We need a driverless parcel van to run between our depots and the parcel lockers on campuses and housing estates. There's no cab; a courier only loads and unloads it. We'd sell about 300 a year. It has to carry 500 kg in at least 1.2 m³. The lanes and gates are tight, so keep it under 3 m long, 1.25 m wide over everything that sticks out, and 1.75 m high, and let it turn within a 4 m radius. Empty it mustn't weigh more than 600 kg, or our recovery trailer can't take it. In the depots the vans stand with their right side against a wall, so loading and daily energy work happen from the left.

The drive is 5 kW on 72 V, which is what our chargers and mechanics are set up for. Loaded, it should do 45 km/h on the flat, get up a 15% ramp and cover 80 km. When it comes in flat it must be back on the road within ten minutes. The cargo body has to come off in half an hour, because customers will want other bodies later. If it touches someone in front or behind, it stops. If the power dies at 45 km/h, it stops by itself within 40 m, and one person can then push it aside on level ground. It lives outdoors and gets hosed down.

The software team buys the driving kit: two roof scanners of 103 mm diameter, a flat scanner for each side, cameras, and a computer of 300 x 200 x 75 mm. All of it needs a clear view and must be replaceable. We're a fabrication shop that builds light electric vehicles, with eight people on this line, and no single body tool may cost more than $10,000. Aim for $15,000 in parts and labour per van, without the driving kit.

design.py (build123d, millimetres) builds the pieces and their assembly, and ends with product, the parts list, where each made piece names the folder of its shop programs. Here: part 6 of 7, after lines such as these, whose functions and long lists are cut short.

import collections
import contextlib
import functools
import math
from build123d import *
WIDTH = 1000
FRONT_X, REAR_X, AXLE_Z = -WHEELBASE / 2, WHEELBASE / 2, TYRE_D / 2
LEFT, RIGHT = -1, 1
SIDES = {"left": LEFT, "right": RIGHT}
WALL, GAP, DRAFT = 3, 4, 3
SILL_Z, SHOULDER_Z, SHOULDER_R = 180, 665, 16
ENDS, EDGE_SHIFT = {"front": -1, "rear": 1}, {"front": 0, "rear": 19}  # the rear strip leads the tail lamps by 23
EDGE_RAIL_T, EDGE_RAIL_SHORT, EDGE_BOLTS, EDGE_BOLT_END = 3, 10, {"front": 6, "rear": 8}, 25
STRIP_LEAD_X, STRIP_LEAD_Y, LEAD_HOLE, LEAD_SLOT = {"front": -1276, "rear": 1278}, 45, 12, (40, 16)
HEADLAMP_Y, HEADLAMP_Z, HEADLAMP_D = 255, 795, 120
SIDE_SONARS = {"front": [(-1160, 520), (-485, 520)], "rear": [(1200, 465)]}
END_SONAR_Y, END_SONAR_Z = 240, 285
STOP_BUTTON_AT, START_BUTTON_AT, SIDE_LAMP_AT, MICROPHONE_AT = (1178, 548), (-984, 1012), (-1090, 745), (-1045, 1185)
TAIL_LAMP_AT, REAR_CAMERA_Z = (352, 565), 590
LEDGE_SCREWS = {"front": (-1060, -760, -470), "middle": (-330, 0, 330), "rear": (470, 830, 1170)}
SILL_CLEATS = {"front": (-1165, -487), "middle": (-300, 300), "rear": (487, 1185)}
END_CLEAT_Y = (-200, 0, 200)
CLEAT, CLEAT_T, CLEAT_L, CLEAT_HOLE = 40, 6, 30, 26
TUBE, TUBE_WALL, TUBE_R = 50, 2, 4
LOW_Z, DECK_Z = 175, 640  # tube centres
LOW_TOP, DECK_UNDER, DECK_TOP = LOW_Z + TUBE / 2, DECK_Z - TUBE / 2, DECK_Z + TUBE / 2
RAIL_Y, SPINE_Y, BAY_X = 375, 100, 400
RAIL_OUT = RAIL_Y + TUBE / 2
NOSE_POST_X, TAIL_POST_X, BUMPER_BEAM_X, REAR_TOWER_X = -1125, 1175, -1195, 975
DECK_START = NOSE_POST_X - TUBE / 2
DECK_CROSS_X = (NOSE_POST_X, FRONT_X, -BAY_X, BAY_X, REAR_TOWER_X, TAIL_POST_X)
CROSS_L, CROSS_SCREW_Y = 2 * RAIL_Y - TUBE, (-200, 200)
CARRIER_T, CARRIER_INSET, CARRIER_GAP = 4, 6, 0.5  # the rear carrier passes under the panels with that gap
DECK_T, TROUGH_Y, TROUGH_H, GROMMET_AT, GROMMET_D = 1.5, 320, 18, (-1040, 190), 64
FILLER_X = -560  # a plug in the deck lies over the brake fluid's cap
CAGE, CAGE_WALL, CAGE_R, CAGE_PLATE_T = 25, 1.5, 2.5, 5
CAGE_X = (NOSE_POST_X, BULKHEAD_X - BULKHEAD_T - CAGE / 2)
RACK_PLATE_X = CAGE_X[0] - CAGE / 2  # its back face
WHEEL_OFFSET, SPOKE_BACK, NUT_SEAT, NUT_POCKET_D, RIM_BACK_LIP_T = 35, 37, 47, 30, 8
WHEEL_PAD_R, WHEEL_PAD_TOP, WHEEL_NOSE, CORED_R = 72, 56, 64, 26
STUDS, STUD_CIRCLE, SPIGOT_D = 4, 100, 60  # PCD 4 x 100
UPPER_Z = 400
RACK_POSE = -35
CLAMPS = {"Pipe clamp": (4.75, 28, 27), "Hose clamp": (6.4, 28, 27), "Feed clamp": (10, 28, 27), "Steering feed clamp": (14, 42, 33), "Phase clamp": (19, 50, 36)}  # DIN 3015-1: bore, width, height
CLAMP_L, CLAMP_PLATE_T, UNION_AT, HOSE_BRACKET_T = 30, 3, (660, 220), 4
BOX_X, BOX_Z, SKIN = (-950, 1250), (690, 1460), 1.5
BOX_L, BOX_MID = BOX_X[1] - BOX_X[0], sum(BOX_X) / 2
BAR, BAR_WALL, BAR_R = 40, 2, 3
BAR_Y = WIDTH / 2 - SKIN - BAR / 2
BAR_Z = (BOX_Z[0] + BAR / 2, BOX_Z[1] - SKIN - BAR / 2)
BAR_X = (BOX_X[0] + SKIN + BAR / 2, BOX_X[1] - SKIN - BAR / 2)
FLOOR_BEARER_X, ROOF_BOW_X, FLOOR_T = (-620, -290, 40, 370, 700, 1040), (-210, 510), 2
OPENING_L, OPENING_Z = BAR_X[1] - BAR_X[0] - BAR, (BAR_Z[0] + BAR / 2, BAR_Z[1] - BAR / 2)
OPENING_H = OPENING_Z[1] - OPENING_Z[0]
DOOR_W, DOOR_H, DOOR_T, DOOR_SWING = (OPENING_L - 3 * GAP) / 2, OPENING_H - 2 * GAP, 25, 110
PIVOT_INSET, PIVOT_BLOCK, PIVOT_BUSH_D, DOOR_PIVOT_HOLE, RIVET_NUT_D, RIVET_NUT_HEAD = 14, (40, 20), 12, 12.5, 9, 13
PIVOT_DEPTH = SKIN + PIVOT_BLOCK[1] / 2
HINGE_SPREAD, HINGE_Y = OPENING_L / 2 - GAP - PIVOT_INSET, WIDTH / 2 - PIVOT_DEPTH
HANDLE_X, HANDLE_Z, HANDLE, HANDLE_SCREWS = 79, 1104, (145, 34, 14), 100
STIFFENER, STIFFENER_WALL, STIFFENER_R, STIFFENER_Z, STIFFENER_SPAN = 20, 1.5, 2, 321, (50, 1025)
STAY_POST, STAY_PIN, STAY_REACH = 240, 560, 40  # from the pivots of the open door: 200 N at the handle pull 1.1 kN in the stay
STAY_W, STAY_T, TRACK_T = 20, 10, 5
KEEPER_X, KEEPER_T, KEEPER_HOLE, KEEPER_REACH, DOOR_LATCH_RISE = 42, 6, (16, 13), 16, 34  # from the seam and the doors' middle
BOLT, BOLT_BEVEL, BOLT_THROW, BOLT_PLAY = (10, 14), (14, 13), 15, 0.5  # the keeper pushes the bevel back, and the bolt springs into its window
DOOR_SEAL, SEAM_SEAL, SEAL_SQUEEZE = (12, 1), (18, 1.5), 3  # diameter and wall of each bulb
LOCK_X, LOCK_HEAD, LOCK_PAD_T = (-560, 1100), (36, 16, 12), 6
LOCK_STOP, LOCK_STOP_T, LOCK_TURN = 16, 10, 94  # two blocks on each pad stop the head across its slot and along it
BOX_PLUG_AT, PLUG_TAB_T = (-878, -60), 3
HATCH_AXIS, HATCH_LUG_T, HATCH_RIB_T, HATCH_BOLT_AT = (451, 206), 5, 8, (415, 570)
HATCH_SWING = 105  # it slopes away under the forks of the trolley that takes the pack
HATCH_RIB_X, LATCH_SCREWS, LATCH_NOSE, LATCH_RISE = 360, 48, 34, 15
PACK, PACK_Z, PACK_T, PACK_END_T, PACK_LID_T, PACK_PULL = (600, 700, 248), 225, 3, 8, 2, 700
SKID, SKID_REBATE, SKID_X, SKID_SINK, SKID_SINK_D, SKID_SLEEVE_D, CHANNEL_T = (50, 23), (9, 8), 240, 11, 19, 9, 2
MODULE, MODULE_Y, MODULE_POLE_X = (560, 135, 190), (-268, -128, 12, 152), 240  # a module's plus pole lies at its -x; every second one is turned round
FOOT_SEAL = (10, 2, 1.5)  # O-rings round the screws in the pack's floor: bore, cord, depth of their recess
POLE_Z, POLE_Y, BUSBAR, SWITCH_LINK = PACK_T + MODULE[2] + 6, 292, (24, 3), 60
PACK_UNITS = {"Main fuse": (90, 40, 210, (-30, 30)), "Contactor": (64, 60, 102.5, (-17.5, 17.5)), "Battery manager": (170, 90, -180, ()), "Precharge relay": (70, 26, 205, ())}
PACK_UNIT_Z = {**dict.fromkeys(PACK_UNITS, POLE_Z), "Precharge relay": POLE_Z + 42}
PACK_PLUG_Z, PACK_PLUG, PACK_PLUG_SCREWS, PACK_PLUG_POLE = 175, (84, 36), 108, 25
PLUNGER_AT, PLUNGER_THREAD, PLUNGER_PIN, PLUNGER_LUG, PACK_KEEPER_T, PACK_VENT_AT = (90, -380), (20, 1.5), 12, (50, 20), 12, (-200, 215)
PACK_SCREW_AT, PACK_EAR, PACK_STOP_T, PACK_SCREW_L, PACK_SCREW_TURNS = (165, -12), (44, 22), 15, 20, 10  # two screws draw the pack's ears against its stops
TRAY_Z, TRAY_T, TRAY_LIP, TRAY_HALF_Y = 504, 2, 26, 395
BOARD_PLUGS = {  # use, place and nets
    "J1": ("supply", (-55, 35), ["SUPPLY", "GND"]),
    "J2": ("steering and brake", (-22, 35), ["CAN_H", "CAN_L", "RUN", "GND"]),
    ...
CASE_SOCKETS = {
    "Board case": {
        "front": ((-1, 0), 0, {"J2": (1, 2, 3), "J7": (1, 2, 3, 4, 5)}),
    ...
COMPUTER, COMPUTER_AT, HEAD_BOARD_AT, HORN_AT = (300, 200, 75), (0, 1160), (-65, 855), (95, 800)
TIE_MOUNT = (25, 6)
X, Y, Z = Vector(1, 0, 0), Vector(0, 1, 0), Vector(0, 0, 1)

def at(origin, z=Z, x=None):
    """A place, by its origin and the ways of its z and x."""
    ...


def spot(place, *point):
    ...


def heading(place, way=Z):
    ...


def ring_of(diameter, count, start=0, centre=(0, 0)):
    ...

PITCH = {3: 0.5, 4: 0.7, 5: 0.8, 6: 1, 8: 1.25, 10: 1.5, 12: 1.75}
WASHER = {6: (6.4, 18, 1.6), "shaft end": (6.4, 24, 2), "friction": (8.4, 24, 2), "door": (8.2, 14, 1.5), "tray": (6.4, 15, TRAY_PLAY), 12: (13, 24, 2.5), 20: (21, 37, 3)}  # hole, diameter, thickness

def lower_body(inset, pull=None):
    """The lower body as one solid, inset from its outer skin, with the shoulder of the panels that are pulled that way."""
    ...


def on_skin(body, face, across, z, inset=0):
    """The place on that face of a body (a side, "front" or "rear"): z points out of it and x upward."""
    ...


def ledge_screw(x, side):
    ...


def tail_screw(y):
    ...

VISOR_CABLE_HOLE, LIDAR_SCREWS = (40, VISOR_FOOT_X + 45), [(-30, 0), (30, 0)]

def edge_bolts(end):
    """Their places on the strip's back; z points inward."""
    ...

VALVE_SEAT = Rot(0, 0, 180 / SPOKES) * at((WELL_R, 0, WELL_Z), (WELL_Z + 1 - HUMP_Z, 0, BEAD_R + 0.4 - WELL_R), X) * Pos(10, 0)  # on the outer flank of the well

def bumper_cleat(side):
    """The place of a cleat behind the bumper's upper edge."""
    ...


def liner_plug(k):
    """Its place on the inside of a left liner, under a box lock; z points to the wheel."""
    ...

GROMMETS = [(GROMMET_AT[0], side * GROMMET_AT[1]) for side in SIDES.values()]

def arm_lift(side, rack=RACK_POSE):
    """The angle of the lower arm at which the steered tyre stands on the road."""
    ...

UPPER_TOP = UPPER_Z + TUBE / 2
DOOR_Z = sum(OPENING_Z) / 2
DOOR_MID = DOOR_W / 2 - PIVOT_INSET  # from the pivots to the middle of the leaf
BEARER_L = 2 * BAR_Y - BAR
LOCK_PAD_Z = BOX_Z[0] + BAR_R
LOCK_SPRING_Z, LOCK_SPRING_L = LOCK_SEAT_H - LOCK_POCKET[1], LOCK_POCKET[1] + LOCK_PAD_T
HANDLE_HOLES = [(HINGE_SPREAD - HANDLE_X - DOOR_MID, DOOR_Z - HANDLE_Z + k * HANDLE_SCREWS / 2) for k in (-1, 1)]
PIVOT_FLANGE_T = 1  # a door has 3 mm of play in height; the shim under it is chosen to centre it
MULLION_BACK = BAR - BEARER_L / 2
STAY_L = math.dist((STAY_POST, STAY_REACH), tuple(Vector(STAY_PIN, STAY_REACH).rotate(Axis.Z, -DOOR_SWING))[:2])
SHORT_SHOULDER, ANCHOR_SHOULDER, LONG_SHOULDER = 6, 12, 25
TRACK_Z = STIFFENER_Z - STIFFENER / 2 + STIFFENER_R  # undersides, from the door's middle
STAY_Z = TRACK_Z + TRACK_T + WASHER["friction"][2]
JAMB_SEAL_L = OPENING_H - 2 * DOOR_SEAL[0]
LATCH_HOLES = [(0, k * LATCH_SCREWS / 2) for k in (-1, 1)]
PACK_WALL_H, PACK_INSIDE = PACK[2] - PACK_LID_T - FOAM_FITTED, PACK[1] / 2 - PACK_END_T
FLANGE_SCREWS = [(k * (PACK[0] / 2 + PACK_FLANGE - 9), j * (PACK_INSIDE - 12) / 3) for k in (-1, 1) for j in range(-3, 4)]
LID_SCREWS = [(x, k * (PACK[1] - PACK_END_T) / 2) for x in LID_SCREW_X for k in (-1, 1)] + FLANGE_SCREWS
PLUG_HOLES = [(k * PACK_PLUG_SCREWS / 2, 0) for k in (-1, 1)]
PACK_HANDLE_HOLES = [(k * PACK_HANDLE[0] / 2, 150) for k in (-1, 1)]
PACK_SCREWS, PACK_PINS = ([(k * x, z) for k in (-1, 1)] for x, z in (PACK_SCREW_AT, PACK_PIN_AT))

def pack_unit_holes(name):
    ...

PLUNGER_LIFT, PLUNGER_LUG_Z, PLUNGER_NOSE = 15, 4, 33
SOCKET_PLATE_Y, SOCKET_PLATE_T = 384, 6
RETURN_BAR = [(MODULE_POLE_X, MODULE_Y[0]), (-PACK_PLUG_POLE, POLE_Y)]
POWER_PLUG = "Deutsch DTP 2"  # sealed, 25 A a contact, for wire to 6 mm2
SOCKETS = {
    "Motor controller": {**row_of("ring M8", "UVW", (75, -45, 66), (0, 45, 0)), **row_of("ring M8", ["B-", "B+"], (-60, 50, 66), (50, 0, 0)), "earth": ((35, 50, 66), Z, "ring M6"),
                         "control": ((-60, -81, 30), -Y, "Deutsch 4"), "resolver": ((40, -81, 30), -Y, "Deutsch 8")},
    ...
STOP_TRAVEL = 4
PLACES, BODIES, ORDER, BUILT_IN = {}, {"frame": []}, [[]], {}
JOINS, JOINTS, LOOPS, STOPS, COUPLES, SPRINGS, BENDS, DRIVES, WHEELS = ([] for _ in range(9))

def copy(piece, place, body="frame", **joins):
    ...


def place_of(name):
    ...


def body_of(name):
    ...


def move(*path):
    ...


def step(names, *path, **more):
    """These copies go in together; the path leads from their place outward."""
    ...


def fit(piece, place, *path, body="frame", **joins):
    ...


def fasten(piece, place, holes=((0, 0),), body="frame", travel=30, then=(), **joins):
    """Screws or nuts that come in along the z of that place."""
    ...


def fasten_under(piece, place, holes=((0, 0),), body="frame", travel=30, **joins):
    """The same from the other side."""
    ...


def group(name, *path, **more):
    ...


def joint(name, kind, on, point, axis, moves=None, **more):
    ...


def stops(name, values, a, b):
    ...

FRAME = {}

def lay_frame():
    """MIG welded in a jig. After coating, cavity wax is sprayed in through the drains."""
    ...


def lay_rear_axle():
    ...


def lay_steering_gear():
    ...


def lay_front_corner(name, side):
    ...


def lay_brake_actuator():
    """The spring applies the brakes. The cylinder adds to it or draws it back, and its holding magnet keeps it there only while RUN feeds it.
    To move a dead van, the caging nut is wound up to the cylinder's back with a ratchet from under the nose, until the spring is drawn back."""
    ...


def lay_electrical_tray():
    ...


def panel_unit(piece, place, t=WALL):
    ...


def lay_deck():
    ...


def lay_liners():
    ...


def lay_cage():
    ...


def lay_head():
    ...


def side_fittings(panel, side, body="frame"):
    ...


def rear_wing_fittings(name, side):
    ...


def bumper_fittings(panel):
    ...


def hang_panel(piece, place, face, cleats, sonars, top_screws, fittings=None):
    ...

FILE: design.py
def stop_button(name, side):
    place, body = on_skin(lower_body, side, *STOP_BUTTON_AT), f"{name} stop button"
    unit = step([copy("Stop button", place), copy("Stop button head", place, body)], heading(place) * 40)
    fasten_under("Panel nut", place * Pos(0, 0, -WALL), travel=35)
    joint(body, "slide", "frame", place.position, -heading(place), range=[0, STOP_TRAVEL], holds_by=unit)
    stops(body, (0, STOP_TRAVEL), *unit)


def tail_fittings(_):
    panel_unit("Camera", on_skin(lower_body, "rear", 0, REAR_CAMERA_Z))
    for side in SIDES.values():
        panel_unit("Tail lamp", on_skin(lower_body, "rear", side * TAIL_LAMP_AT[0], TAIL_LAMP_AT[1]))


def lay_panels():
    end_sonars = [(side * END_SONAR_Y, END_SONAR_Z) for side in SIDES.values()]
    hang_panel("Bumper", Pos(), "front", END_CLEAT_Y, end_sonars, [bumper_cleat(side) * Pos(CLEAT_HOLE + 0.05, 0, -CARRIER_T) * Rot(180, 0, 0) for side in SIDES.values()], bumper_fittings)
    hang_panel("Tail", Pos(), "rear", END_CLEAT_Y, end_sonars, [tail_screw(y) for y in CROSS_SCREW_Y], tail_fittings)
    for name, side in SIDES.items():
        for end in ("front", "rear"):
            hang_panel(f"{name.title()} {end} wing", Pos(), side, SILL_CLEATS[end], SIDE_SONARS[end], [ledge_screw(x, side) for x in LEDGE_SCREWS[end]],
                       (lambda _: rear_wing_fittings(name, side)) if end == "rear" else None)
    hang_panel("Side panel", Rot(0, 0, 180), RIGHT, SILL_CLEATS["middle"], [], [ledge_screw(x, RIGHT) for x in LEDGE_SCREWS["middle"]], lambda panel: side_fittings(panel, RIGHT))
    under = Pos(0, 0, SILL_Z - CARRIER_T)
    for end, out in ENDS.items():
        fit(f"{end.title()} contact strip", under, X * out * 250)
        for place in edge_bolts(end):
            fasten("Bolt M6x12", under * place * Pos(0, 0, EDGE_RAIL_T), travel=14, then=[-Z * 60])


def latch(name, place):
    bolt = at(spot(place, 0, 0, LATCH_RISE), -Y, heading(place, X))
    unit = step([copy("Latch", place), copy("Latch bolt", bolt, name)], heading(place, -X) * 100, heading(place) * 100)
    fasten("Tapping screw", place * Pos(0, 0, 1.5), LATCH_HOLES, travel=45)
    joint(name, "slide", "frame", spot(place, LATCH_NOSE, 0, LATCH_RISE), heading(place, -X), range=[0, BOLT_THROW])
    DRIVES.append({"joint": name, "by": unit, "rated": 60, "peak": 120, "speed": 25})  # the seals press about 100 N on a bolt, which then drags with 30 N; its spring adds 15 N


def lay_battery():
    pack, body = Pos(0, 0, PACK_Z), "battery"
    plate_face = at((0, SOCKET_PLATE_Y, PACK_Z + PACK_PLUG_Z), -Y, X)
    for ring in FRAME["pack rings"]:
        fasten("Stabiliser bush", place_of(ring), travel=40, press=ring)
    fit("Pack socket", Pos(plate_face.position), -Y * 60)
    fasten("Button screw M5x10", plate_face * Pos(0, 0, 4), PLUG_HOLES)
    wire_traction()
    front, back = at((0, -PACK_INSIDE, PACK_Z), -Y, X), at((0, PACK[1] / 2, PACK_Z), -Y, X)
    with group(body, -Y * 900):
        case = fit("Pack case", pack, body=body)
        fasten_under("Clinch nut M4", pack * Pos(0, 0, PACK_WALL_H - PACK_T), FLANGE_SCREWS, body, press=case)
        wall = fit("Pack front", front, -Y * 30, body=body, weld=case)
        far_wall = fit("Pack back", back, Y * 30, body=body, weld=case)
        fasten_under("Pack pin", back, PACK_PINS, body, weld=far_wall)
        fit("Plunger lug", pack * Pos(*PLUNGER_AT, PLUNGER_LUG_Z), -Y * 30, body=body, weld=wall)
        fit("Pack handle", front * Pos(0, PACK_HANDLE_HOLES[0][1], PACK_END_T), -Y * 30, body=body)
        fasten_under("Button screw M5x16", front, PACK_HANDLE_HOLES, body)
        fasten("Breather", front * Pos(*PACK_VENT_AT, PACK_END_T), body=body)
        for piece, (_, _, x, _) in PACK_UNITS.items():
            fit(piece, pack * Pos(x, PACK_INSIDE, PACK_UNIT_Z[piece]), Z * 160, body=body)
            fasten_under("Button screw M5x16", back, pack_unit_holes(piece), body)
        fit("Pack plug", pack * Pos(0, PACK[1] / 2, PACK_PLUG_Z), Y * 100, body=body)
        fasten_under("Button screw M5x12", back * Pos(0, PACK_PLUG_Z, -4), PLUG_HOLES, body)
        for k, y in enumerate(MODULE_Y):
            fasten("Foot seal", pack * Pos(0, y, PACK_T + FOOT_SEAL[2] / 2), [(-SKID_X, 0), (SKID_X, 0)], body, 260)
            fasten("Battery module", pack * Pos(0, y, PACK_T) * Rot(0, 0, 180 * k), body=body, travel=260)
        for k in (-1, 1):
            skid = fit("Skid", pack * Pos(k * SKID_X, 0), -Z * 30, body=body)
            step([copy("Skid sleeve", pack * Pos(k * SKID_X, y), body, press=skid) for y in MODULE_Y], -Z * 40)
            for piece, drop in (("Washer M6", 0), ("Cap screw M6x25", WASHER[6][2])):
                fasten_under(piece, pack * Pos(k * SKID_X, 0, SKID_SINK - SKID[1] - drop), [(0, y) for y in MODULE_Y], body, 40)
        # the string: minus plug, return bar, modules 1 to 4 from minus to plus (4 x 19.2 V), fuse, contactor, shunt, plus plug
        bars = [("Module link", (k * MODULE_POLE_X, y), 90, MODULE_Y[1] - MODULE_Y[0]) for k, y in zip((-1, 1, -1, 1), MODULE_Y)]
        bars += [(piece, (x, POLE_Y), 0, SWITCH_LINK) for piece, x in (("Current shunt", PACK_PLUG_POLE), ("Switch link", MODULE_POLE_X - 2 * SWITCH_LINK))]
        bars += [("Return bar", RETURN_BAR[0], math.degrees(math.atan2(*[b - a for a, b in zip(*RETURN_BAR)][::-1])), math.dist(*RETURN_BAR))]
        for k in (2, 3):  # they keep the long bar off the modules
            share = (MODULE_Y[k - 1] - MODULE_Y[0]) / (POLE_Y - MODULE_Y[0])
            fasten("Bar pad", pack * Pos(*[a + share * (b - a) for a, b in zip(*RETURN_BAR)], PACK_T + MODULE[2]), body=body, travel=80, glue=f"Battery module-{k}")
        for piece, start, angle, length in bars:
            place = pack * Pos(*start, POLE_Z) * Rot(0, 0, angle)
            fit(piece, place, Z * 60, body=body)
            fasten("Cap screw M8x12", place * Pos(0, 0, BUSBAR[1]), [(0, 0), (length, 0)], body, 60)
        wire_pack()
        fit("Pack gasket", pack * Pos(0, 0, PACK_WALL_H), Z * 40, body=body, glue=wall)
        fit("Pack lid", pack * Pos(0, 0, PACK[2]), Z * 40, body=body)
        fasten("Button screw M4x10", pack * Pos(0, 0, PACK[2]), LID_SCREWS, body)
    seat = pack * Pos(*PLUNGER_AT, PLUNGER_LUG_Z + PLUNGER_LUG[1])
    plunger = step([copy("Plunger", seat, body), copy("Plunger pin", seat, "pack plunger")], Z * 60)
    undone = {f"{end} pack screw": 360 * PACK_SCREW_TURNS for end in ENDS}
    clamps = {name: fasten("Pack screw", front * Pos(*hole, PACK_END_T), body=name)[0] for name, hole in zip(undone, PACK_SCREWS)}
    hinge = Vector(0, -HATCH_AXIS[0], HATCH_AXIS[1])
    with group("hatch", -Y * 200):
        panel = fit("Hatch", Pos(), body="hatch")
        for k in (-1, 1):
            rib = fit("Hatch rib", at((k * (HATCH_RIB_X - HATCH_RIB_T / 2) + HATCH_RIB_T / 2, 0, 0), -X, -Y), Y * 100, body="hatch", glue=panel)
        side_fittings(panel, LEFT, "hatch")
    for k in (-1, 1):
        fasten("Shoulder screw 8x6", at(hinge + X * k * (HATCH_RIB_X + SHORT_SHOULDER), X * k), body="hatch")
    drawn = {"hatch bolt": BOLT_THROW, "front hatch bolt": BOLT_THROW}
    for name, end in zip(drawn, (1, -1)):
        latch(name, at((end * BAY_X, -RAIL_OUT, HATCH_BOLT_AT[1]), -Y, -X * end))
    joint("hatch", "hinge", "frame", hinge, X, range=[0, HATCH_SWING], after=drawn, holds_by="hand")
    joint(body, "slide", "frame", (0, 0, PACK_Z), -Y, range=[0, PACK_PULL], after={**drawn, "hatch": HATCH_SWING, **undone, "pack plunger": PLUNGER_LIFT}, comes_out=True)  # onto a trolley, with about 130 N
    joint("pack plunger", "slide", body, seat.position, Z, range=[0, PLUNGER_LIFT])
    for name, screw in clamps.items():
        joint(name, "screw", "frame", place_of(screw).position, -Y, range=[0, undone[name]], pitch=PITCH[8], comes_out=True)
    stops("hatch", [HATCH_SWING], rib, FRAME["hatch stop"])
    stops(body, [0], wall, FRAME["pack stops"][0])
    stops("pack plunger", (0, PLUNGER_LIFT), *plunger)


def lay_door(name, k, seals):
    """k: the way along x from the pivots to the seam."""
    body, stay = f"{name} door", f"{name} door stay"
    point = lambda u, v, z: Vector(BOX_MID + k * (u - HINGE_SPREAD), v - HINGE_Y, DOOR_Z + z)
    flat = lambda u, v, z, t: at(point(u, v, z - k * t / 2), Z * k, X * k)
    leaf, edge = at(point(DOOR_MID, -PIVOT_DEPTH, 0), Y, X * k), DOOR_H / 2
    lock, shim = at((BOX_MID, MULLION_BACK, DOOR_Z + k * DOOR_LATCH_RISE), Y, -X * k), WASHER["friction"][2]
    with group(body, -Y * 150):
        skin = fit(f"{name.title()} door", leaf, body=body)
        blocks = [fit("Pivot block", at(point(0, 0, j * (edge - SKIN - PIVOT_BLOCK[1] / 2)), Z, X * k), Y * 40, body=body, weld=skin) for j in (-1, 1)]
        bars = [fit("Door stiffener", at(point(STIFFENER_SPAN[0], 0, j * STIFFENER_Z), X * k, Z), Y * 40, body=body, weld=skin) for j in (-1, 1)]  # stitch welds
        upright = fit("Door upright", Pos(point(HINGE_SPREAD - KEEPER_X - KEEPER_T - STIFFENER / 2, 0, STIFFENER / 2 - STIFFENER_Z)), Y * 40, body=body, weld=[skin, *bars])
        fit("Keeper", at(spot(lock, KEEPER_X, 0, LATCH_RISE), -X * k, Z * k), Y * 40, body=body, weld=upright)
        track = fit("Stay track", flat(STAY_PIN, STAY_REACH, TRACK_Z + TRACK_T / 2, TRACK_T), Y * 40, body=body, weld=bars[1])
        for j, pivot in zip((-1, 1), blocks):
            fit("Pivot bush", at(point(0, 0, j * (edge + PIVOT_FLANGE_T)), -Z * j), Z * j * 30, body=body, press=pivot)
        BENDS.extend([seal, pivot] for long_seal, pivot in zip(seals, blocks) for seal in (long_seal, seals[-1]))
        BENDS.extend([seal, skin] for seal in seals)
        fit("Handle", at((BOX_MID - k * HANDLE_X, -WIDTH / 2, HANDLE_Z), -Y, X), -Y * 30, body=body)
        fasten("Button screw M5x10", leaf * Pos(0, 0, SKIN), [(x, k * y) for x, y in HANDLE_HOLES], body)
    fit("Door shim", Pos(point(0, 0, 1.5 - OPENING_H / 2)), -Y * 30)
    for j in (-1, 1):
        fasten("Shoulder screw 8x25", at(point(0, 0, j * (OPENING_H / 2 - 1.5 - LONG_SHOULDER)), -Z * j), travel=40)
    under_stay = lambda drop: at(point(STAY_POST + STAY_L, STAY_REACH, STAY_Z - drop), -Z)
    fit("Door stay", flat(STAY_POST, STAY_REACH, STAY_Z + STAY_T / 2, STAY_T), Y * 40, body=stay)
    fasten("Shoulder screw 8x12", at(point(STAY_POST, STAY_REACH, STAY_Z), -Z))
    fit("Friction washer", under_stay(0), Y * 40, body=stay)
    with group(f"{stay} pin", -Z * 50):
        runner = fit("Shoulder screw 8x25", under_stay(LONG_SHOULDER), body=stay)
        fit("Stay spring", under_stay(2 * shim + TRACK_T), Z * 40, body=stay)
        washer = fit("Friction washer", under_stay(shim + TRACK_T), Z * 40, body=stay)
    latch(f"{body} bolt", lock)
    joint(body, "hinge", "frame", point(0, 0, 0), -Z * k, range=[0, DOOR_SWING], after={f"{body} bolt": BOLT_THROW}, holds_by=[washer, track])
    joint(stay, "hinge", "frame", point(STAY_POST, STAY_REACH, STAY_Z), Z)
    LOOPS.append({"type": "slot", "between": [body, stay], "at": under_stay(shim + TRACK_T / 2).position, "axis": Z, "along": X * k})
    stops(body, [DOOR_SWING], runner, track)

def lay_box():
    start = BAR_X[0] + BAR / 2
    across = lambda x, z: at((x, -BEARER_L / 2, z), Y, Z)
    locks = [(f"{name} {end} box lock", Pos(x, side * RAIL_Y)) for name, side in SIDES.items() for end, x in zip(ENDS, LOCK_X)]
    for body, place in locks:
        pocket = place * Pos(0, 0, DECK_TOP + LOCK_SPRING_Z)
        SPRINGS.append({"copy": fit("Lock spring", pocket, Z * 40), "from": ["frame", pocket.position], "to": [body, spot(pocket, 0, 0, LOCK_SPRING_L)]})
    with group("box", Z * 200):
        posts, rails, lock_stops = {}, {}, []
        posts[0, LEFT] = fit("Box post", Pos(BAR_X[0], -BAR_Y, BOX_Z[0]))
        ends = [[fit("Box bearer", across(BAR_X[0], z), Y * 60, weld=posts[0, LEFT]) for z in BAR_Z]]
        posts[0, RIGHT] = fit("Box post", Pos(BAR_X[0], BAR_Y, BOX_Z[0]), Y * 60, weld=ends[0])
        for side, pieces in ((LEFT, ("Door sill", "Door header")), (RIGHT, ("Box rail", "Box rail"))):
            rails[side] = [fit(piece, at((start, side * BAR_Y, z), X, Z), X * 60, weld=posts[0, side]) for piece, z in zip(pieces, BAR_Z)]
            posts[1, side] = fit("Box post", Pos(BAR_X[1], side * BAR_Y, BOX_Z[0]), X * 60, weld=rails[side])
        ends.append([fit("Box bearer", across(BAR_X[1], z), X * 60, weld=[posts[1, side] for side in SIDES.values()]) for z in BAR_Z])
        bearers = [fit("Box bearer", across(x, BAR_Z[0]), -Z * 60, weld=[rails[side][0] for side in SIDES.values()]) for x in FLOOR_BEARER_X]
        bows = [fit("Box bearer", across(x, BAR_Z[1]), Z * 60, weld=[rails[side][1] for side in SIDES.values()]) for x in ROOF_BOW_X]
        studs = [fit("Wall post", Pos(x, BAR_Y, OPENING_Z[0]), Y * 60, weld=rails[RIGHT]) for x in ROOF_BOW_X]
        for side in SIDES.values():
            for x, bearer in zip(LOCK_X, (bearers[0], bearers[-1])):
                pad = fit("Lock pad", at((x, side * RAIL_Y, LOCK_PAD_Z + LOCK_PAD_T * (side < 0)), Z * side, X), -Z * 30, weld=[bearer, rails[side][0]])
                corners = [Pos(x, side * RAIL_Y, LOCK_PAD_Z + LOCK_PAD_T) * Rot(0, 0, angle) * Pos(LOCK_HEAD[1] / 2 + 1, LOCK_HEAD[1] / 2) for angle in (90, 270)]
                lock_stops.append(step([copy("Lock stop", corner, weld=pad) for corner in corners], Z * 30)[0])
            fit("Runner", at((BOX_MID, side * (TROUGH_Y - 2), DECK_TOP + DECK_T), X * side, Y * side), -Z * 30, weld=bearers)
        fit("Plug tab", Pos(*BOX_PLUG_AT, LOCK_PAD_Z), -Z * 40, weld=ends[0][0])
        mullion = fit("Mullion", at((BOX_MID, MULLION_BACK - BAR / 2, BOX_Z[0]), Z, Y), Y * 40, weld=rails[LEFT])
        anchor_z = DOOR_Z + STAY_Z + ANCHOR_SHOULDER
        for k in (-1, 1):
            fit("Stay anchor", Pos(BOX_MID + k * (HINGE_SPREAD - STAY_POST), STAY_REACH - HINGE_Y, anchor_z), Y * 40, weld=rails[LEFT][1])
        for z, way, rail in zip(OPENING_Z, (Z, -Z), rails[LEFT]):
            fasten("Rivet nut", at((BOX_MID, -HINGE_Y, z), way), [(k * HINGE_SPREAD, 0) for k in (-1, 1)], crimp=rail)
        panel_unit("Box plug", at((*BOX_PLUG_AT, LOCK_PAD_Z), -Z), PLUG_TAB_T)
        for body, place in locks:
            fasten("Box lock", place * Pos(0, 0, LOCK_PAD_Z + LOCK_PAD_T), body=body, travel=160)
        floor = copy("Box floor", Pos(BOX_MID, 0, OPENING_Z[0]), glue=bearers)  # sealant closes the seams of floor, walls and roof and the corners of the seals; it is not drawn
        step([floor], X * 2300, turn={"at": (BOX_MID, BEARER_L / 2, OPENING_Z[0] + FLOOR_T), "axis": X, "angle": -30})
        fasten("Lead grommet", Pos(*BOX_PLUG_AT, OPENING_Z[0]), snap=floor)
        seal_y = DOOR_T - SEAL_SQUEEZE - WIDTH / 2
        seals = [fit("Long seal", at((BOX_MID + j * OPENING_L / 2, seal_y, z), -X * j, Z * j), Z * j * 5, -Y * 60, glue=rail) for z, j, rail in zip(OPENING_Z, (1, -1), rails[LEFT])]
        seals.append(fit("Seam seal", at((BOX_MID, -BEARER_L / 2, DOOR_Z - JAMB_SEAL_L / 2), Z, -X), -Y * 60, glue=mullion))
        for name, end, k in (("front", 0, 1), ("rear", 1, -1)):
            jamb = fit("Jamb seal", at((BOX_MID - k * OPENING_L / 2, seal_y, DOOR_Z - k * JAMB_SEAL_L / 2), Z * k, X * k), -Y * 60, glue=posts[end, LEFT])
            lay_door(name, k, [*seals, jamb])
        for x, way, bars in zip((BOX_X[0] + SKIN, BOX_X[1] - SKIN), (-X, X), ends):
            fit("End wall", at((x, 0, BOX_Z[0]), way, Z.cross(way)), way * 40, glue=bars)
        fit("Roof", Pos(BOX_MID, 0, BOX_Z[1]), Z * 80, glue=[*bows, rails[LEFT][1], rails[RIGHT][1]])
        wire_box(bows[0])
        fit("Side wall", at((BOX_MID, WIDTH / 2 - SKIN, BOX_Z[0]), Y, -X), Y * 40, glue=[*rails[RIGHT], *studs, posts[0, RIGHT], posts[1, RIGHT]])
    for (body, place), stop in zip(locks, lock_stops):
        washer, = fasten_under("Washer M12", place * Pos(0, 0, DECK_UNDER), travel=200)
        nut, = fasten_under("Lock nut M12", place * Pos(0, 0, DECK_UNDER - 2.5), body=body, travel=200)
        joint(body, "hinge", "frame", spot(place, 0, 0, DECK_TOP), Z, range=[-LOCK_TURN, 0], holds_by=[nut, washer])
        stops(body, (-LOCK_TURN, 0), BODIES[body][0], stop)
    for side in SIDES.values():
        for x, k in ((FRONT_X, 1), (REAR_X, -1), (REAR_X, 1)):  # one rear liner serves both sides, so it has a hole to spare
            fasten("Liner plug", Pos(x, (1 + side) * RAIL_Y, 0) * liner_plug(k), snap=FRAME["liner", x, side])


def lay_wheels():
    for body, middle in WHEELS:
        with group(body, heading(middle) * 250):
            rim = fit("Wheel", middle, body=body)
            fit("Tyre valve", middle * VALVE_SEAT, heading(middle * VALVE_SEAT) * -50, body=body, snap=rim)
            fit("Tyre", middle, heading(middle) * 200, body=body, press=rim)  # its beads are levered over the rim and seated by the air
        fasten("Wheel nut", middle * Pos(0, 0, NUT_SEAT), ring_of(STUD_CIRCLE, STUDS, 45), body)
        fasten("Hub cap", middle * Pos(0, 0, WHEEL_NOSE), body=body, snap=rim)


def steered(rack):
    return {"steer": rack - RACK_POSE, **{f"{name} suspension": arm_lift(side, rack) - arm_lift(side) for name, side in SIDES.items()}}


def lay_van():
    with group("chassis"):
        lay_frame()
    lay_rear_axle()
    lay_steering_gear()
    lay_brake_actuator()
    for name, side in SIDES.items():
        lay_front_corner(name, side)
    lay_electrical_tray()
    pipe_brakes()
    wire_feeds()
    lay_deck()
    lay_cage()
    wire_front()
    lay_liners()
    lay_battery()
    lay_panels()
    wire_service()
    wire_body()
    lay_head()
    lay_box()
    lay_wheels()


# ---------------------------------------------------------------- wiring
# Rails
#   72 V, 80 A: four modules, 200 A fuse, contactor with its precharge relay, shunt, drawer connector; 25 mm2 to the motor controller, and through 20 A and 4 mm2 to the converter
#   13.8 V, 70 A: converter and backup battery, 16 mm2 to the fuse box, whose main relay follows the key switch; key off also drops the contactor. The jump socket recharges the backup battery
#     outlets, each loaded to three quarters of its fuse at most: steering 40 A on 10 mm2, from studs; brake and head 30 A on 6 mm2; chassis board 10 A on 1.5 mm2
#     the parking brake has 15 A on 1.5 mm2 from ahead of main relay and cut-off, and closes by itself at standstill once KEY or the bus has gone
#   3.3 V, 0.5 A: on each zone board; power over Ethernet, USB and coax from the computer
#   earth: neither pole of the 72 V touches the frame; motor and controller have straps to it, the pack its connector's shell, the converter its screws
# What is driven or read, by what, and through which harness
#   traction motor, resolver and winding thermistor: motor controller; Motor phases, Resolver
#   steering motor and brake actuator: drivers and encoders of their own, on CAN; Steering feed, Brake feed, Front
#   parking motors: parking brake controller; Body
#   contactor, precharge relay, shunt, cell taps and thermistors: battery manager; Switchgear, Precharge, Cell taps
#   stop buttons and contact strips: two closed loops, A from plus and B to minus, that feed relays K1 and K2 of the chassis board; Body
#     their contacts, in series, enable the motor controller and feed RUN; Tray, Front
#     without RUN the holding magnet lets the brake spring go, and the cylinder can't draw it back; no software or bus takes part
#     to back off at a crawl from what presses a strip, K3 bridges the rear strip or K4 the front one, for 3 s at a time; the buttons and the other strip stay in the loops
#     with the key at tow, TOW feeds RUN but doesn't enable the motor: both brakes open, and the van can be pushed though a loop is broken; Service, Tray
#   sonars (LIN), tail lamps and hatch latches: chassis board; Body. Door latches: chassis board; Front, Box
#   headlamps, indicators, horn, fans and start button: head board, which is the chassis board's twin, has a sealed case too, and leaves J3, J4, J5 and J9 unused; Head
#   lidars, cameras, display, intercom and aerials: computer; Body, Visor and cables of their own
HARNESSES, CASE_LEADS = [], {name: headers for sockets in CASE_SOCKETS.values() for name, (*_, headers) in sockets.items()}
PLUG_L = {"ring": 11, "Deutsch": 26, POWER_PLUG: 34, "Superseal": 20, "M12": 40, "M8": 30, "SMA": 14, "JST": 3, "board": 21}
ETHERNET, COAX, HOSE, PIPE = ("Cat6 patch cable", 5), ("coax RG174", 2.8), ("braided PTFE brake hose", 6.4), ("rigid steel brake tube", 4.75)
FRONT_HOSE_LOOP = 322  # from the frame to the caliper, for full lock and travel
Stop = collections.namedtuple("Stop", "name at way")


class Harness:
    """It is laid at the point of the order where it is written; its tie mounts go on with the sub-assemblies that carry them."""

    def __init__(self, name):
        self.entry = {"name": name, "ends": {}, "holds": {}, "runs": [], "wires": [], "cables": []}
        self.bundle = 6

    def __enter__(self):
        return self

    def __exit__(self, *_):
        HARNESSES.append({**self.entry, "after": ORDER[-1][-1]["put"][0]})

    def end(self, on, socket="plug", leaves=None, **more):
        """leaves: the way of the wire from a stud, or of the hose from a banjo."""
        mouth, out, kind = SOCKETS[on.rpartition("-")[0]][socket]
        place, name = place_of(on) * at(mouth, out), f"{on} {socket}".lower()
        point, out, row = place.position, heading(place), heading(place, X)
        if leaves:
            point, out, row = point + out * 3 * (kind == "fitting"), (leaves - out * leaves.dot(out)).normalized(), out
        self.entry["ends"][name] = {"on": on, "by": kind.replace("gland", "lead"), "at": point, "out": out, "row": row, **more}
        length, way = PLUG_L.get(kind, PLUG_L.get(kind.split()[0], 0)), more.get("exit", out)
        return Stop(name, point + (out + way) * length / 2, way)

    def header(self, board, ref):
        name, place = f"{board} {ref}".lower(), place_of(board)
        self.entry["ends"][name] = {"board": board, "ref": ref, "keyed": "label"}
        return Stop(name, spot(place, *BOARD_PLUGS[ref][1], PLUG_L["board"]), heading(place))

    def case(self, name):
        """A plug in a board's case."""
        return self.end(case_socket(name), keyed="coded shell")

    def fork(self, point, along, **more):
        name = f"hold {len(self.entry['holds']) + 1}"
        self.entry["holds"][name] = {"at": Vector(point), "along": Vector(along).normalized(), **more}
        return Stop(name, Vector(point), Vector(along).normalized())

    def splice(self, name, point, along):
        self.entry["ends"][name] = {"by": "splice", "at": Vector(point), "along": Vector(along).normalized()}
        return Stop(name, Vector(point), Vector(along).normalized())

    def mount(self, on, foot, out, along, *then):
        """A cable tie, on a mount that is stuck to the face that looks out at that foot."""
        name = copy("Tie mount", at(foot, out, along), body_of(on), glue=on)
        BUILT_IN[on].append({"put": [name], **move(out * (70 if out == -Z else 12), *then)})
        return self.fork(Vector(foot) + out * (TIE_MOUNT[1] + self.bundle / 2), along, tie=name)

    def clamp(self, piece, on, foot, out, along, *then):
        """A screwed clamp, whose plate is welded to the frame there."""
        name = copy(piece, at(foot, out, along), weld=on)
        BUILT_IN[on].append({"put": [name], **move(out * 12, *then)})
        return self.fork(Vector(foot) + out * (CLAMP_PLATE_T + CLAMPS[piece][2] / 2), along, by=name)

    def hanging_clamp(self, piece, x, y):
        return self.clamp(piece, FRAME["deck", x], (x, y, DECK_UNDER), -Z, X, X * 60, Z * 150)

    def overhead(self, x, y, along=X):
        """A mount under the deck, or under its cross member."""
        member = FRAME.get(("deck", x))
        return self.mount(member or "Deck-1", (x, y, DECK_UNDER if member else DECK_TOP), -Z, along)

    def across(self, x, face, y):
        return self.mount(FRAME["deck", x], (x + face * TUBE / 2, y, DECK_Z - 5), X * face, Y)

    def on_tray(self, x, y, along=X):
        return self.mount("Electrical tray-1", (x, y, TRAY_Z), Z, along)

    def on_plate(self, y, z, along=Z):
        return self.mount("Equipment plate-1", (RACK_PLATE_X, y, z), X, along)

    def run(self, last, *rest, cover=None, loop=None, **more):
        """Ends and holds in turn, with points between them. A free length is that of the curve through them, and a number adds slack to it; loop fixes the last one."""
        via, points, slack = [last.name], [], 0
        for item in rest:
            if isinstance(item, Stop):
                curve = [last.at, *points, item.at]
                ways = [stop.way * (k if "along" not in {**self.entry["holds"], **self.entry["ends"]}[stop.name] else math.copysign(1, stop.way.dot(chord))) for stop, k, chord in ((last, 1, curve[1] - curve[0]), (item, -1, curve[-1] - curve[-2]))]
                length = loop if loop and item is rest[-1] else math.ceil(Edge.make_spline(curve, ways).length + slack + 1)
                via += [length, *points, item.name]
                last, points, slack = item, [], 0
            elif isinstance(item, int):
                slack = item
            else:
                points.append(Vector(item))
        self.entry["runs"].append({"via": via, **({"cover": cover} if cover else {}), **more})
        return last

    def wires(self, a, b, mm2, *cores):
        """Each core is its net, its pins at a and at b, its colour and its steady amps."""
        self.entry["wires"] += [[net, f"{a.name}.{i}", f"{b.name}.{j}", f"{mm2} mm2 {colour}", amps] for net, i, j, colour, amps in cores]

    def supply(self, a, b, mm2, amps, net="SUPPLY"):
        self.wires(a, b, mm2, (net, 1, 1, "red", amps), ("GND", 2, 2, "black", amps))

    def can(self, *nodes):
        """A twisted pair from node to node; each is an end and its pin for CAN_H. The bus leaves a middle node by the next two pins."""
        for (a, i), (b, j) in zip([nodes[0], *[(end, pin + 2) for end, pin in nodes[1:]]], nodes[1:]):
            self.cable(a, b, "2x0.35 twisted pair", 3.2, cores=[["CAN_H", str(i), str(j), "yellow", 0.05], ["CAN_L", str(i + 1), str(j + 1), "green", 0.05]])

    def cable(self, a, b, kind, d, **more):
        self.entry["cables"].append({"kind": kind, "d": d, "from": a.name, "to": b.name, **more})


def case_socket(name):
    return f"Case socket-{list(CASE_LEADS).index(name) + 1}"


def case_pin(ref, pin, case="Board case"):
    """The pin of a case socket that this pin of the board leads to."""
    headers = next(headers for *_, headers in CASE_SOCKETS[case].values() if ref in headers)
    return [(header, each) for header, pins in headers.items() for each in pins].index((ref, pin)) + 1


def wire_board_case(case, board):
    for name, (*_, headers) in CASE_SOCKETS[case].items():
        with Harness(f"Case leads, {name}") as h:
            socket = h.end(case_socket(name), "leads", pitch=0.4)
            for ref, pins in headers.items():
                header = h.header(board, ref)
                toward = (socket.at - header.at).normalized()
                h.run(socket, header.at + toward * 14 + header.way * (26 if case == "Board case" and ref in ("J3", "J6", "J8") else 14), header)
                h.wires(socket, header, 1.5 if ref == "J1" else 0.5, *[(BOARD_PLUGS[ref][2][pin - 1], case_pin(ref, pin, case), pin, "white", 6 if ref == "J1" else 1.2) for pin in pins])


def boots(*harnesses):
    for end in (end for harness in HARNESSES if harness["name"].startswith(harnesses) for end in harness["ends"].values() if end["by"].startswith("ring")):
        fasten("Terminal boot", at(end["at"], end["row"], end["out"]), body=body_of(end["on"]), travel=20, press=end["on"])


def wire_tray():
    controller, fuses, parking = "Motor controller-1", "Fuse box-1", "Parking brake controller-1"
    for source, inlet, amps in (("Converter", "converter", 70), ("Backup battery", "battery", 45)):
        for pole, net, colour in (("+", "SUPPLY", "red"), ("-", "GND", "black")):
            with Harness(f"{source} lead {pole}") as h:
                a, b = h.end(f"{source}-1", pole, -Y), h.end(fuses, inlet + pole, Y)
                h.run(a, b)
                h.wires(a, b, 16, (net, 1, 1, f"{colour} silicone", amps))
    with Harness("Tray") as h:
        outlets, board = [h.end(fuses, name, keyed="wedge colour") for name in ("board", "parking")], h.case("tray")
        power, control, motor = h.end(parking, "power"), h.end(parking, "control"), h.end(controller, "control")
        h.bundle = 9
        h.run(outlets[0], h.on_tray(-62, 10), 2, (-5, 2, 535), board)
        second = h.run(outlets[1], h.on_tray(-62, 40), h.on_tray(25, 35), h.on_tray(135, -25), cover="sleeve")
        h.run(board, (30, -18, 547), (80, -22, 522), second, control)
        h.run(second, power)
        h.run(second, (162, -17, 518), (173, 20, 530), motor)
        h.supply(outlets[0], board, 1.5, 6)
        h.supply(outlets[1], power, 1.5, 8, "UNSWITCHED")
        h.wires(outlets[1], control, 0.5, ("KEY", 3, 5, "white", 0.01))
        h.can((board, case_pin("J3", 1)), (control, 1), (motor, 1))
        h.wires(board, motor, 0.5, ("ENABLE_A", case_pin("J3", 3), 3, "violet", 0.1), ("ENABLE_B", case_pin("J3", 4), 4, "violet", 0.1))
        h.wires(outlets[0], board, 0.5, ("TOW", 3, case_pin("J3", 5), "orange", 0.5))


def wire_traction():
    controller, socket, motor = "Motor controller-1", "Pack socket-1", "Traction motor-1"
    with Harness("Battery leads") as h:
        h.bundle = 12
        tie = h.mount(FRAME["rail", RIGHT], (110, RAIL_Y, DECK_UNDER), -Z, X)
        for pole in "+-":
            a, b = h.end(socket, pole, Z), h.end(controller, f"B{pole}", Y)
            h.run(a, a.at + Vector(8, -4, 110), tie, b)
            h.wires(a, b, 25, (f"PACK{pole}", 1, 1, "orange silicone", 80))
    with Harness("Converter feed") as h:
        a, b = h.end(socket, "auxiliary"), h.end("Converter-1", "input")
        h.bundle = 8
        h.run(a, (-115, 425, 440), (-120, 412, 510), h.on_tray(-50, 372), b, cover="orange sleeve")
        h.wires(a, b, 4, ("PACK+", 1, 1, "red", 15), ("PACK-", 2, 2, "black", 15))
    with Harness("Battery control") as h:
        a, b = h.case("battery"), h.end(socket, "control")
        h.run(a, (97, 20, 540), h.on_tray(100, 110, Y), h.on_tray(100, 370, Y), (108, 425, 480), (100, 415, 415), b, cover="sleeve")
        h.supply(a, b, 0.5, 1, "+12V")
        h.can((a, 3), (b, 3))
    with Harness("Motor phases") as h:
        fixed, gland = h.hanging_clamp("Phase clamp", BAY_X, 170), h.end(motor, "phases", pitch=1)
        h.run(fixed, 45, (495, 160, 500), gland)
        for k, phase in enumerate("UVW", 1):
            a = h.end(controller, phase, X)
            h.run(a, fixed)
            h.wires(a, gland, 25, (phase, 1, k, "orange silicone", 80))
    boots("Battery leads", "Motor phases", "Converter lead", "Backup battery lead", "Steering feed")
    for k, (unit, leaves, arrives, between) in enumerate(((motor, -X, X + Y, [25, (500, 85, 420)]), (controller, Y, -Y, [5])), 1):
        with Harness(f"{unit[:-2]} earth") as h:
            a, b = h.end(unit, "earth", leaves), h.end(f"Earth boss-{k}", "earth", arrives)
            h.run(a, *between, b)
            h.wires(a, b, 16, ("PE", 1, 1, "green-yellow silicone", 0))
    with Harness("Resolver") as h:
        a, b = h.end(controller, "resolver"), h.end(motor, "resolver")
        h.run(a, (300, 15, 560), h.overhead(BAY_X, 60), 40, (510, 30, 520), (590, 5, 410), b)
        cores = zip(("REF+", "REF-", "SIN+", "SIN-", "COS+", "COS-", "TEMP+", "TEMP-"), ("white", "brown", "green", "yellow", "grey", "pink", "blue", "red"))
        h.cable(a, b, "8x0.34 screened robot cable", 6.5, cores=[[net, str(k), str(k), colour, 0.05] for k, (net, colour) in enumerate(cores, 1)])


def wire_feeds():
    spine = FRAME["upper spine", RIGHT]
    with Harness("Steering feed") as h:
        gland, pair = h.end("Steering motor-1", "power", pitch=1), h.fork((-385, 30, 540), Z / 3 + X)
        clamps = [h.clamp("Steering feed clamp", spine, (x, SPINE_Y - TUBE / 2, UPPER_Z), -Y, X) for x in (-530, -670)]
        h.run(pair, (-432, 35, 495), (-460, 48, 425), *clamps, (-745, 32, 415), (-795, -15, 436), gland, cover="sleeve")
        for k, (pole, net, colour) in enumerate((("+", "SUPPLY", "red"), ("-", "GND", "black")), 1):
            stud = h.end("Fuse box-1", f"steering{pole}", -X)
            h.run(stud, pair)
            h.wires(stud, gland, 10, (net, 1, k, f"{colour} silicone", 29))
    with Harness("Brake feed") as h:
        a, b = h.end("Fuse box-1", "brake", keyed="colour"), h.end("Brake actuator-1", "power")
        clamps = [h.clamp("Feed clamp", spine, (x, SPINE_Y + 6, UPPER_TOP), Z, X) for x in (-530, -720)]
        h.run(a, (-435, 60, 505), (-475, 95, 455), *clamps, (-800, 115, 470), b, cover="sleeve")
        h.supply(a, b, 6, 21)


def wire_service():
    with Harness("Service") as h:
        fuses, switch, jump = h.end("Fuse box-1", "service"), h.end("Key switch-1"), h.end("Jump socket-1")
        post = h.mount(FRAME["post", 1, LEFT], (BAY_X, -CROSS_L / 2, 560), Y, X)
        edge = h.run(fuses, h.on_tray(-175, -105, Y), (-172, -195, 518), h.on_tray(-165, -265, Y), h.on_tray(-70, -345), h.on_tray(170, -345), post, cover="sleeve")
        for end in (switch, jump):
            h.run(edge, end)
        h.wires(fuses, jump, 1.5, ("JUMP", 1, 1, "red", 10), ("GND", 2, 2, "black", 10))
        h.wires(fuses, switch, 0.5, ("KEY_FEED", 3, 1, "red", 0.5), ("KEY", 4, 2, "white", 0.01), ("TOW", 5, 3, "orange", 0.5))


def wire_front():
    with Harness("Front") as h:
        h.bundle = 11
        spine = [h.mount(FRAME["upper spine", LEFT], (x, -SPINE_Y - 8, UPPER_TOP), Z, X) for x in (-530, -750, -990)]
        post = h.mount(FRAME["nose post", LEFT], (NOSE_POST_X + TUBE / 2, -SPINE_Y, 530), X, Z)
        outlet, high = h.end("Fuse box-1", "head", keyed="colour"), h.fork((-1050, -185, 770), Z)
        h.run(outlet, (-420, -5, 505), (-470, -70, 450), *spine, post, (*GROMMETS[0], DECK_TOP), high, cover="braid")
        h.bundle = 6
        case, box = h.case("front"), h.end("Box socket-1")
        h.run(case, h.on_tray(-220, -190), h.on_tray(-350, -170), (-440, -160, 485), spine[0], cover="braid")
        h.run(box, (-885, -75, 580), (-920, -110, 460), spine[2], cover="sleeve")
        cores = zip(BOARD_PLUGS["J7"][2], ("red", "blue", "brown", "white", "grey"), (1.2, 0.6, 0.6, 0.01, 0.01))
        h.wires(case, box, 0.5, *[(net, case_pin("J7", k), k, colour, amps) for k, (net, colour, amps) in enumerate(cores, 1)])
        steering = h.run(spine[1], (-815, -75, 446), (-858, -42, 438), h.end("Steering motor-1", "control"))
        brake = h.run(spine[1], (-815, -110, 470), h.end("Brake actuator-1", "control"))
        h.wires(case, brake, 0.5, ("RUN", case_pin("J2", 3), 5, "orange", 0.5))
        board = h.run(high, (-1060, -225, 820), (-1080, -240, 856), h.case("head supply"))
        under = h.run(high, (-1112, -200, 835), h.on_plate(-200, 900), (-1127, -180, 950), h.on_plate(-135, 962, Y), cover="braid")
        supply, bus = h.run(under, h.end("Computer-1", "supply")), h.run(under, (-1110, -70, 975), h.end("Computer-1", "bus"))
        h.supply(outlet, supply, 6, 20)
        h.wires(bus, board, 1, ("SUPPLY", 5, 1, "red", 4), ("GND", 6, 2, "black", 4))
        h.can((case, case_pin("J2", 1)), (steering, 1), (brake, 1), (bus, 1), (board, case_pin("J2", 1, "Head case")))


def pipe_brakes():
    for k, (name, s) in enumerate(SIDES.items(), 1):
        seat = at((UNION_AT[0], s * UNION_AT[1], DECK_Z), X)
        union, = fasten("Brake union", seat)
        fasten_under("Union nut", seat * Pos(0, 0, -HOSE_BRACKET_T))
        with Harness(f"{name.title()} front brake hose") as h:
            a, b = h.end("Master cylinder-1", name), h.end(f"Front caliper-{k}", "hose", Z - X)
            beside = h.clamp("Hose clamp", FRAME["upper spine", s], (-580, s * (SPINE_Y + TUBE / 2), UPPER_Z), Y * s, Z)
            under = h.clamp("Hose clamp", FRAME["upper spine", s], (-672, s * SPINE_Y, UPPER_TOP - TUBE), -Z, X - Y * s * 1.5)
            h.run(a, (-578, s * 120, 478), beside, (-585, s * 120, 345), (-625, s * 65, 345), under, (-725, s * 160, 355), (-762, s * 270, 345), b, loop=FRONT_HOSE_LOOP)
            h.cable(a, b, *HOSE)
        with Harness(f"{name.title()} rear brake pipe") as h:
            a, b = h.end(f"Reducing valve-{k}", "pipe"), h.end(union, "pipe")
            first, last = (h.hanging_clamp("Pipe clamp", x, s * y) for x, y in ((-BAY_X, 170), (BAY_X, UNION_AT[1])))
            lane = [h.clamp("Pipe clamp", FRAME["rail", s], (x, s * CROSS_L / 2, DECK_Z), -Y * s, X) for x in (-200, 0, 200)]
            h.run(a, (-505, s * 135, 520), (-470, s * 168, 585), first, *lane, last, b)
            h.cable(a, b, *PIPE)
        with Harness(f"{name.title()} rear brake hose") as h:
            a, b = h.end(union, "hose"), h.end(f"Rear caliper-{k}", "hose", Z - X)
            h.run(a, 45, (790, s * 235, 560), (835, s * 285, 440), b)
            h.cable(a, b, *HOSE)


def wire_body():
    with Harness("Body") as h:
        h.bundle = 14
        lane = {x: h.overhead(x, 70 * (x == FILLER_X)) for x in (*DECK_CROSS_X, FILLER_X, -150, 170, 690)}
        crotch = h.fork((285, -70, 625), Y)  # the front and the rear trunk meet here
        h.run(*[lane[x] for x in sorted(lane) if x < BAY_X], (255, -15, 640), crotch, cover="braid")
        h.run(crotch, (315, -15, 610), *[lane[x] for x in sorted(lane) if x >= BAY_X], cover="braid")
        riser = h.run(lane[FRONT_X], (-950, 100, 585), (-1030, 180, 620), (*GROMMETS[1], DECK_TOP + 10), h.on_plate(170, 790), h.on_plate(110, 890), cover="braid")
        beside_case = h.run(crotch, h.fork((275, -170, 600), (0, 1, 1)), cover="braid")
        lamps, stop = (h.run(beside_case, h.case(name)) for name in ("lamps", "stop"))
        parking = h.run(lane[690], h.overhead(560, -70), (450, -80, 570), h.end("Parking brake controller-1", "motors"))
        h.cable(h.run(riser, h.end("Computer-1", "rear camera")), h.run(lane[TAIL_POST_X], h.end("Camera-1")), *COAX)
        h.bundle = 5
        on_post = lambda end: h.mount(FRAME["post", end, LEFT], (end * (BAY_X + TUBE / 2), -RAIL_Y - 8, 595), X * end, Y)
        latches = [h.run(lane[BAY_X], (455, -50, 615), h.across(BAY_X, 1, -150), h.across(BAY_X, 1, -290), on_post(1), (425, -462, 580), h.end("Latch-1"), cover="sleeve")]
        sonars, buttons = {}, {}
        for k, (name, s) in enumerate(SIDES.items(), 1):
            nose, tail, corner, flank, quarter = (h.end(f"Sonar-{number}") for number in (k, k + 2, 3 * k + 2, 3 * k + 3, 3 * k + 4))
            sonars[s] = [flank, corner, nose], [quarter, tail]
            upper, lower = (h.mount(FRAME["nose post", s], (DECK_START, s * SPINE_Y, z), -X, Z) for z in (530, 360))
            h.run(lane[NOSE_POST_X], (-1175, s * 50, 590), upper, lower, (-1180, s * 190, 290), nose, cover="sleeve")
            h.run(upper, (-1165, s * 160, 480), (-1140, s * 310, 510), corner, cover="sleeve")
            outer = h.run(lane[-BAY_X], (-470, s * 45, 615), h.across(-BAY_X, -1, s * 150), h.across(-BAY_X, -1, s * 270), cover="sleeve")
            h.run(outer, (-470, s * 350, 580), flank, cover="sleeve")
            if s == LEFT:
                latches.append(h.run(outer, on_post(-1), (-425, -462, 580), h.end("Latch-2"), cover="sleeve"))
            skin = on_skin(lower_body, s, -130, HATCH_AXIS[1], WALL)
            post, sill = h.mount(FRAME["post", -1, s], (-BAY_X - TUBE / 2, s * RAIL_Y, 470), -X, Z), h.mount(FRAME["sill", s], (-335, s * RAIL_OUT, LOW_Z - 4), Y * s, X)
            panel = h.mount("Hatch-1" if s == LEFT else "Side panel-1", skin.position, -heading(skin), X)
            lidar = h.run(outer, (-438, s * 345, 580), post, (-430, s * 408, 310), (-400, s * 412, 200), sill, 8, panel, h.end(f"Side lidar-{k}", exit=-X))
            h.cable(h.run(riser, h.end("Computer-1", f"{name} low")), lidar, *ETHERNET)
            caliper = h.run(lane[REAR_TOWER_X], (1035, s * 50, 615), h.across(REAR_TOWER_X, 1, s * 150), 50, (1050, s * 245, 560), (1065, s * 255, 400), (1010, s * 265, 315), h.end(f"Rear caliper-{k}", "motor"))
            h.cable(parking, caliper, "2x1 robot cable", 6, cores=[[f"PARK_{name.upper()}{pole}", str(2 * k - 2 + j), str(j), colour, 4] for j, pole, colour in ((1, "+", "red"), (2, "-", "black"))])
            corner_hold = h.run(lane[TAIL_POST_X], (1230, s * 45, 615), h.across(TAIL_POST_X, 1, s * 130), h.across(TAIL_POST_X, 1, s * 260), cover="sleeve")
            lamp = h.run(corner_hold, (1212, s * 325, 595), h.end(f"Tail lamp-{k}"))
            buttons[s] = h.end(f"Stop button-{k}")
            behind = h.run(corner_hold, (1210, s * 310, 550), h.mount(FRAME["tail post", s], (TAIL_POST_X + TUBE / 2, s * RAIL_Y, 500), X, Y), cover="sleeve")
            h.run(behind, (1195, s * 415, 530), buttons[s])
            h.run(behind, quarter)
            foot = h.run(corner_hold, (1210, s * 295, 580), h.mount(FRAME["tail post", s], (TAIL_POST_X, s * CROSS_L / 2, 380), -Y * s, Z), cover="sleeve")
            h.run(foot, (1190, s * 270, 300), tail, cover="sleeve")
            cores = zip(((1, 2, 5, 3), (6, 7, 8, 4))[k - 1], ("red", "brown", "blue", "yellow"), (0.5, 0.15, 0.25, 0.2))
            h.cable(lamps, lamp, "4x0.5 cable", 5, cores=[[BOARD_PLUGS["J6"][2][pin - 1], str(case_pin("J6", pin)), str(j), colour, amps] for j, (pin, colour, amps) in enumerate(cores, 1)])
        for k, latch in enumerate(latches, 3):
            h.wires(stop, latch, 0.5, ("+12V", case_pin("J8", 1), 1, "red", 0.6), ("OUT7", case_pin("J8", 2), 2, "blue", 0.6), (f"IN{k}", case_pin("J8", k), 3, "white", 0.01))
        front_strip = h.run(lower, (-1205, 70, 280), (-1250, STRIP_LEAD_Y, 225), h.end("Front contact strip-1", exit=Z), cover="sleeve")
        taps, low = h.splice("loop taps", (1238, 160, 203), Y), h.mount(FRAME["rear carrier"], (1232, 255, SILL_Z), Z, Y)
        rear_strip = h.run(foot, (1212, 325, 290), (1230, 305, 215), low, taps, (1250, 85, 225), h.end("Rear contact strip-1", exit=Z), cover="sleeve")
        chain = [lamps, *sonars[LEFT][0], *sonars[RIGHT][0][::-1], *sonars[RIGHT][1], *sonars[LEFT][1][::-1]]
        for a, b in zip(chain, chain[1:]):
            h.wires(a, b, 0.35, *[(net, j + 3 * (a is not lamps), j, colour, amps) for j, (net, colour, amps) in enumerate((("SONAR_FEED", "red", 0.2), ("GND", "black", 0.2), ("LIN", "grey", 0.02)), 1)])
        for channel, feed, start, end, pin, colour in (("A", "LOOP_FEED", 1, 4, 1, "violet"), ("B", "GND", 2, 3, 3, "pink")):
            nets = [f"LOOP_{channel}{k}" for k in (1, 2, 3)]
            links = [(feed, stop, start, buttons[LEFT], pin), (nets[0], buttons[LEFT], pin + 1, buttons[RIGHT], pin), (nets[1], buttons[RIGHT], pin + 1, taps, pin),
                     (nets[2], taps, pin + 1, front_strip, pin), (f"STOP_{channel}", front_strip, pin + 1, stop, end)]
            for j, net in enumerate(nets[1:], pin):  # both ends of the rear strip's contact are led back to the board
                links += [(net, taps, j, rear_strip, j), (net, taps, j, stop, case_pin("J9", j + 4))]
            for net, a, i, b, j in links:
                h.wires(a, b, 0.35, (net, i, j, colour, 0.1))


def wire_visor():
    with Harness("Visor") as h:
        visor = place_of("Visor base-1")
        neck, foot = h.fork(spot(visor, VISOR_CABLE_HOLE[1], 0, 12), heading(visor)), h.fork((-1095, 0, 1350), Z)
        h.run(neck, spot(visor, VISOR_CABLE_HOLE[1] - 5, 0, -25), foot)
        for k, (name, s) in enumerate(SIDES.items(), 1):
            camera = h.run(neck, spot(visor, 15, s * 35, 48), spot(visor, -20, s * 105, 42), h.end(f"Camera-{k + 1}"))
            aerial = h.run(neck, spot(visor, 35, s * 45, 60), spot(visor, 10, s * 190, 78), h.end(f"Aerial-{k}"))
            for end, socket in ((camera, "visor"), (aerial, "aerial")):
                h.cable(end, h.run(foot, h.end("Computer-1", f"{name} {socket}", after="@visor")), *COAX)


def wire_head():
    for k, (name, s) in enumerate(SIDES.items(), 1):
        post = lambda z: h.mount(f"Front cage post-{k}", (CAGE_X[0] + CAGE / 2, s * RAIL_Y, z), X, Z)
        with Harness(f"{name.title()} top lidar") as h:
            a, b = h.end(f"Top lidar-{k}"), h.end("Computer-1", f"{name} top")
            h.run(a, post(1300), (-1100, s * 310, 1210), b)
            h.cable(a, b, *ETHERNET)
        with Harness(f"{name.title()} side camera") as h:
            h.bundle = COAX[1]
            a, b = h.end(f"Side lamp-{k}", "camera"), h.end("Computer-1", f"{name} side")
            h.run(a, (-1080, s * 385, 775), post(860), post(1030), (-1100, s * 310, 1115), b)
            h.cable(a, b, *COAX)
    for unit, kind, points in (("Display", ETHERNET, [(-1045, -235, 1060), (-1065, -185, 975)]), ("Front camera", COAX, [(-1085, 0, 1000), (-1075, 25, 985)])):
        with Harness(unit) as h:
            a, b = h.end(f"{unit}-1"), h.end("Computer-1", unit.lower())
            h.run(a, *points, b)
            h.cable(a, b, *kind)
    with Harness("Intercom") as h:
        h.bundle = 4
        a, b = h.end("Intercom-1"), h.end("Computer-1", "intercom")
        h.run(a, (-1060, -360, 1172), h.on_plate(-270, 1160, Y), b)
        h.cable(a, b, "USB cable", 4, amps=0.5)
    with Harness("Head") as h:
        h.bundle = 7
        lamps, fans = h.case("headlamps"), h.case("fans")
        pin = functools.partial(case_pin, case="Head case")
        lane = {y: h.on_plate(y, 715, Y) for y in (-310, -170, 20, 170, 310)}
        breakout = h.fork((-1096, HEAD_BOARD_AT[0], 706), -Z - X)
        for plug in (lamps, fans):
            h.run(plug, breakout)
        h.run(breakout, (-1118, -95, 694), lane[-170], lane[-310], cover="sleeve")
        h.run(breakout, (-1118, -38, 694), lane[20], lane[170], lane[310], cover="sleeve")
        ties = {}
        horn = h.run(lane[20], (-1085, 85, 725), (-1045, HORN_AT[0], 770), h.end("Horn-1"))
        h.wires(lamps, horn, 0.5, ("+12V", 6, 1, "red", 2), ("OUT4", 5, 2, "blue", 2))
        for k, s in enumerate(SIDES.values(), 1):
            head = h.run(lane[s * 170], (-1100, s * 240, 735), (-1088, s * HEADLAMP_Y, 775), h.end(f"Headlamp-{k}"))
            side = h.run(lane[s * 310], (-1085, s * 365, 725), h.end(f"Side lamp-{k}", "lamp"))
            h.wires(lamps, head, 0.35, ("+12V", 1, 1, "red", 1.4), ("OUT1", (2, 7)[k - 1], 2, "brown", 1.1))
            h.wires(head, side, 0.34, ("+12V", 1, 1, "red", 0.25))
            h.wires(lamps, side, 0.34, (f"OUT{k + 1}", k + 2, 3, "yellow", 0.25))
            ties[s] = [h.mount(f"Rear cage post-{k}", (CAGE_X[1] - CAGE / 2, s * RAIL_Y, z), -X, Z) for z in (780, 930, 1130)]
            fan = h.run(lane[s * 310], (-1090, s * 350, 700), (-1020, s * 365, 712), *ties[s], (-1005, s * 375, 1225), (-1038, s * 415, 1275), h.end(f"Fan-{k}"), cover="sleeve")
            h.wires(fans, fan, 0.5, ("+12V", pin("J7", (1, 6)[k - 1]), 1, "red", 0.35), (f"OUT{k + 4}", pin("J7", k + 1), 2, "blue", 0.35))
        button = h.run(ties[LEFT][1], (-992, -405, 995), h.end("Start button-1"), cover="sleeve")
        h.wires(fans, button, 0.35, ("+12V", pin("J8", 1), 1, "red", 0.01), ("IN3", pin("J8", 3), 3, "white", 0.01))
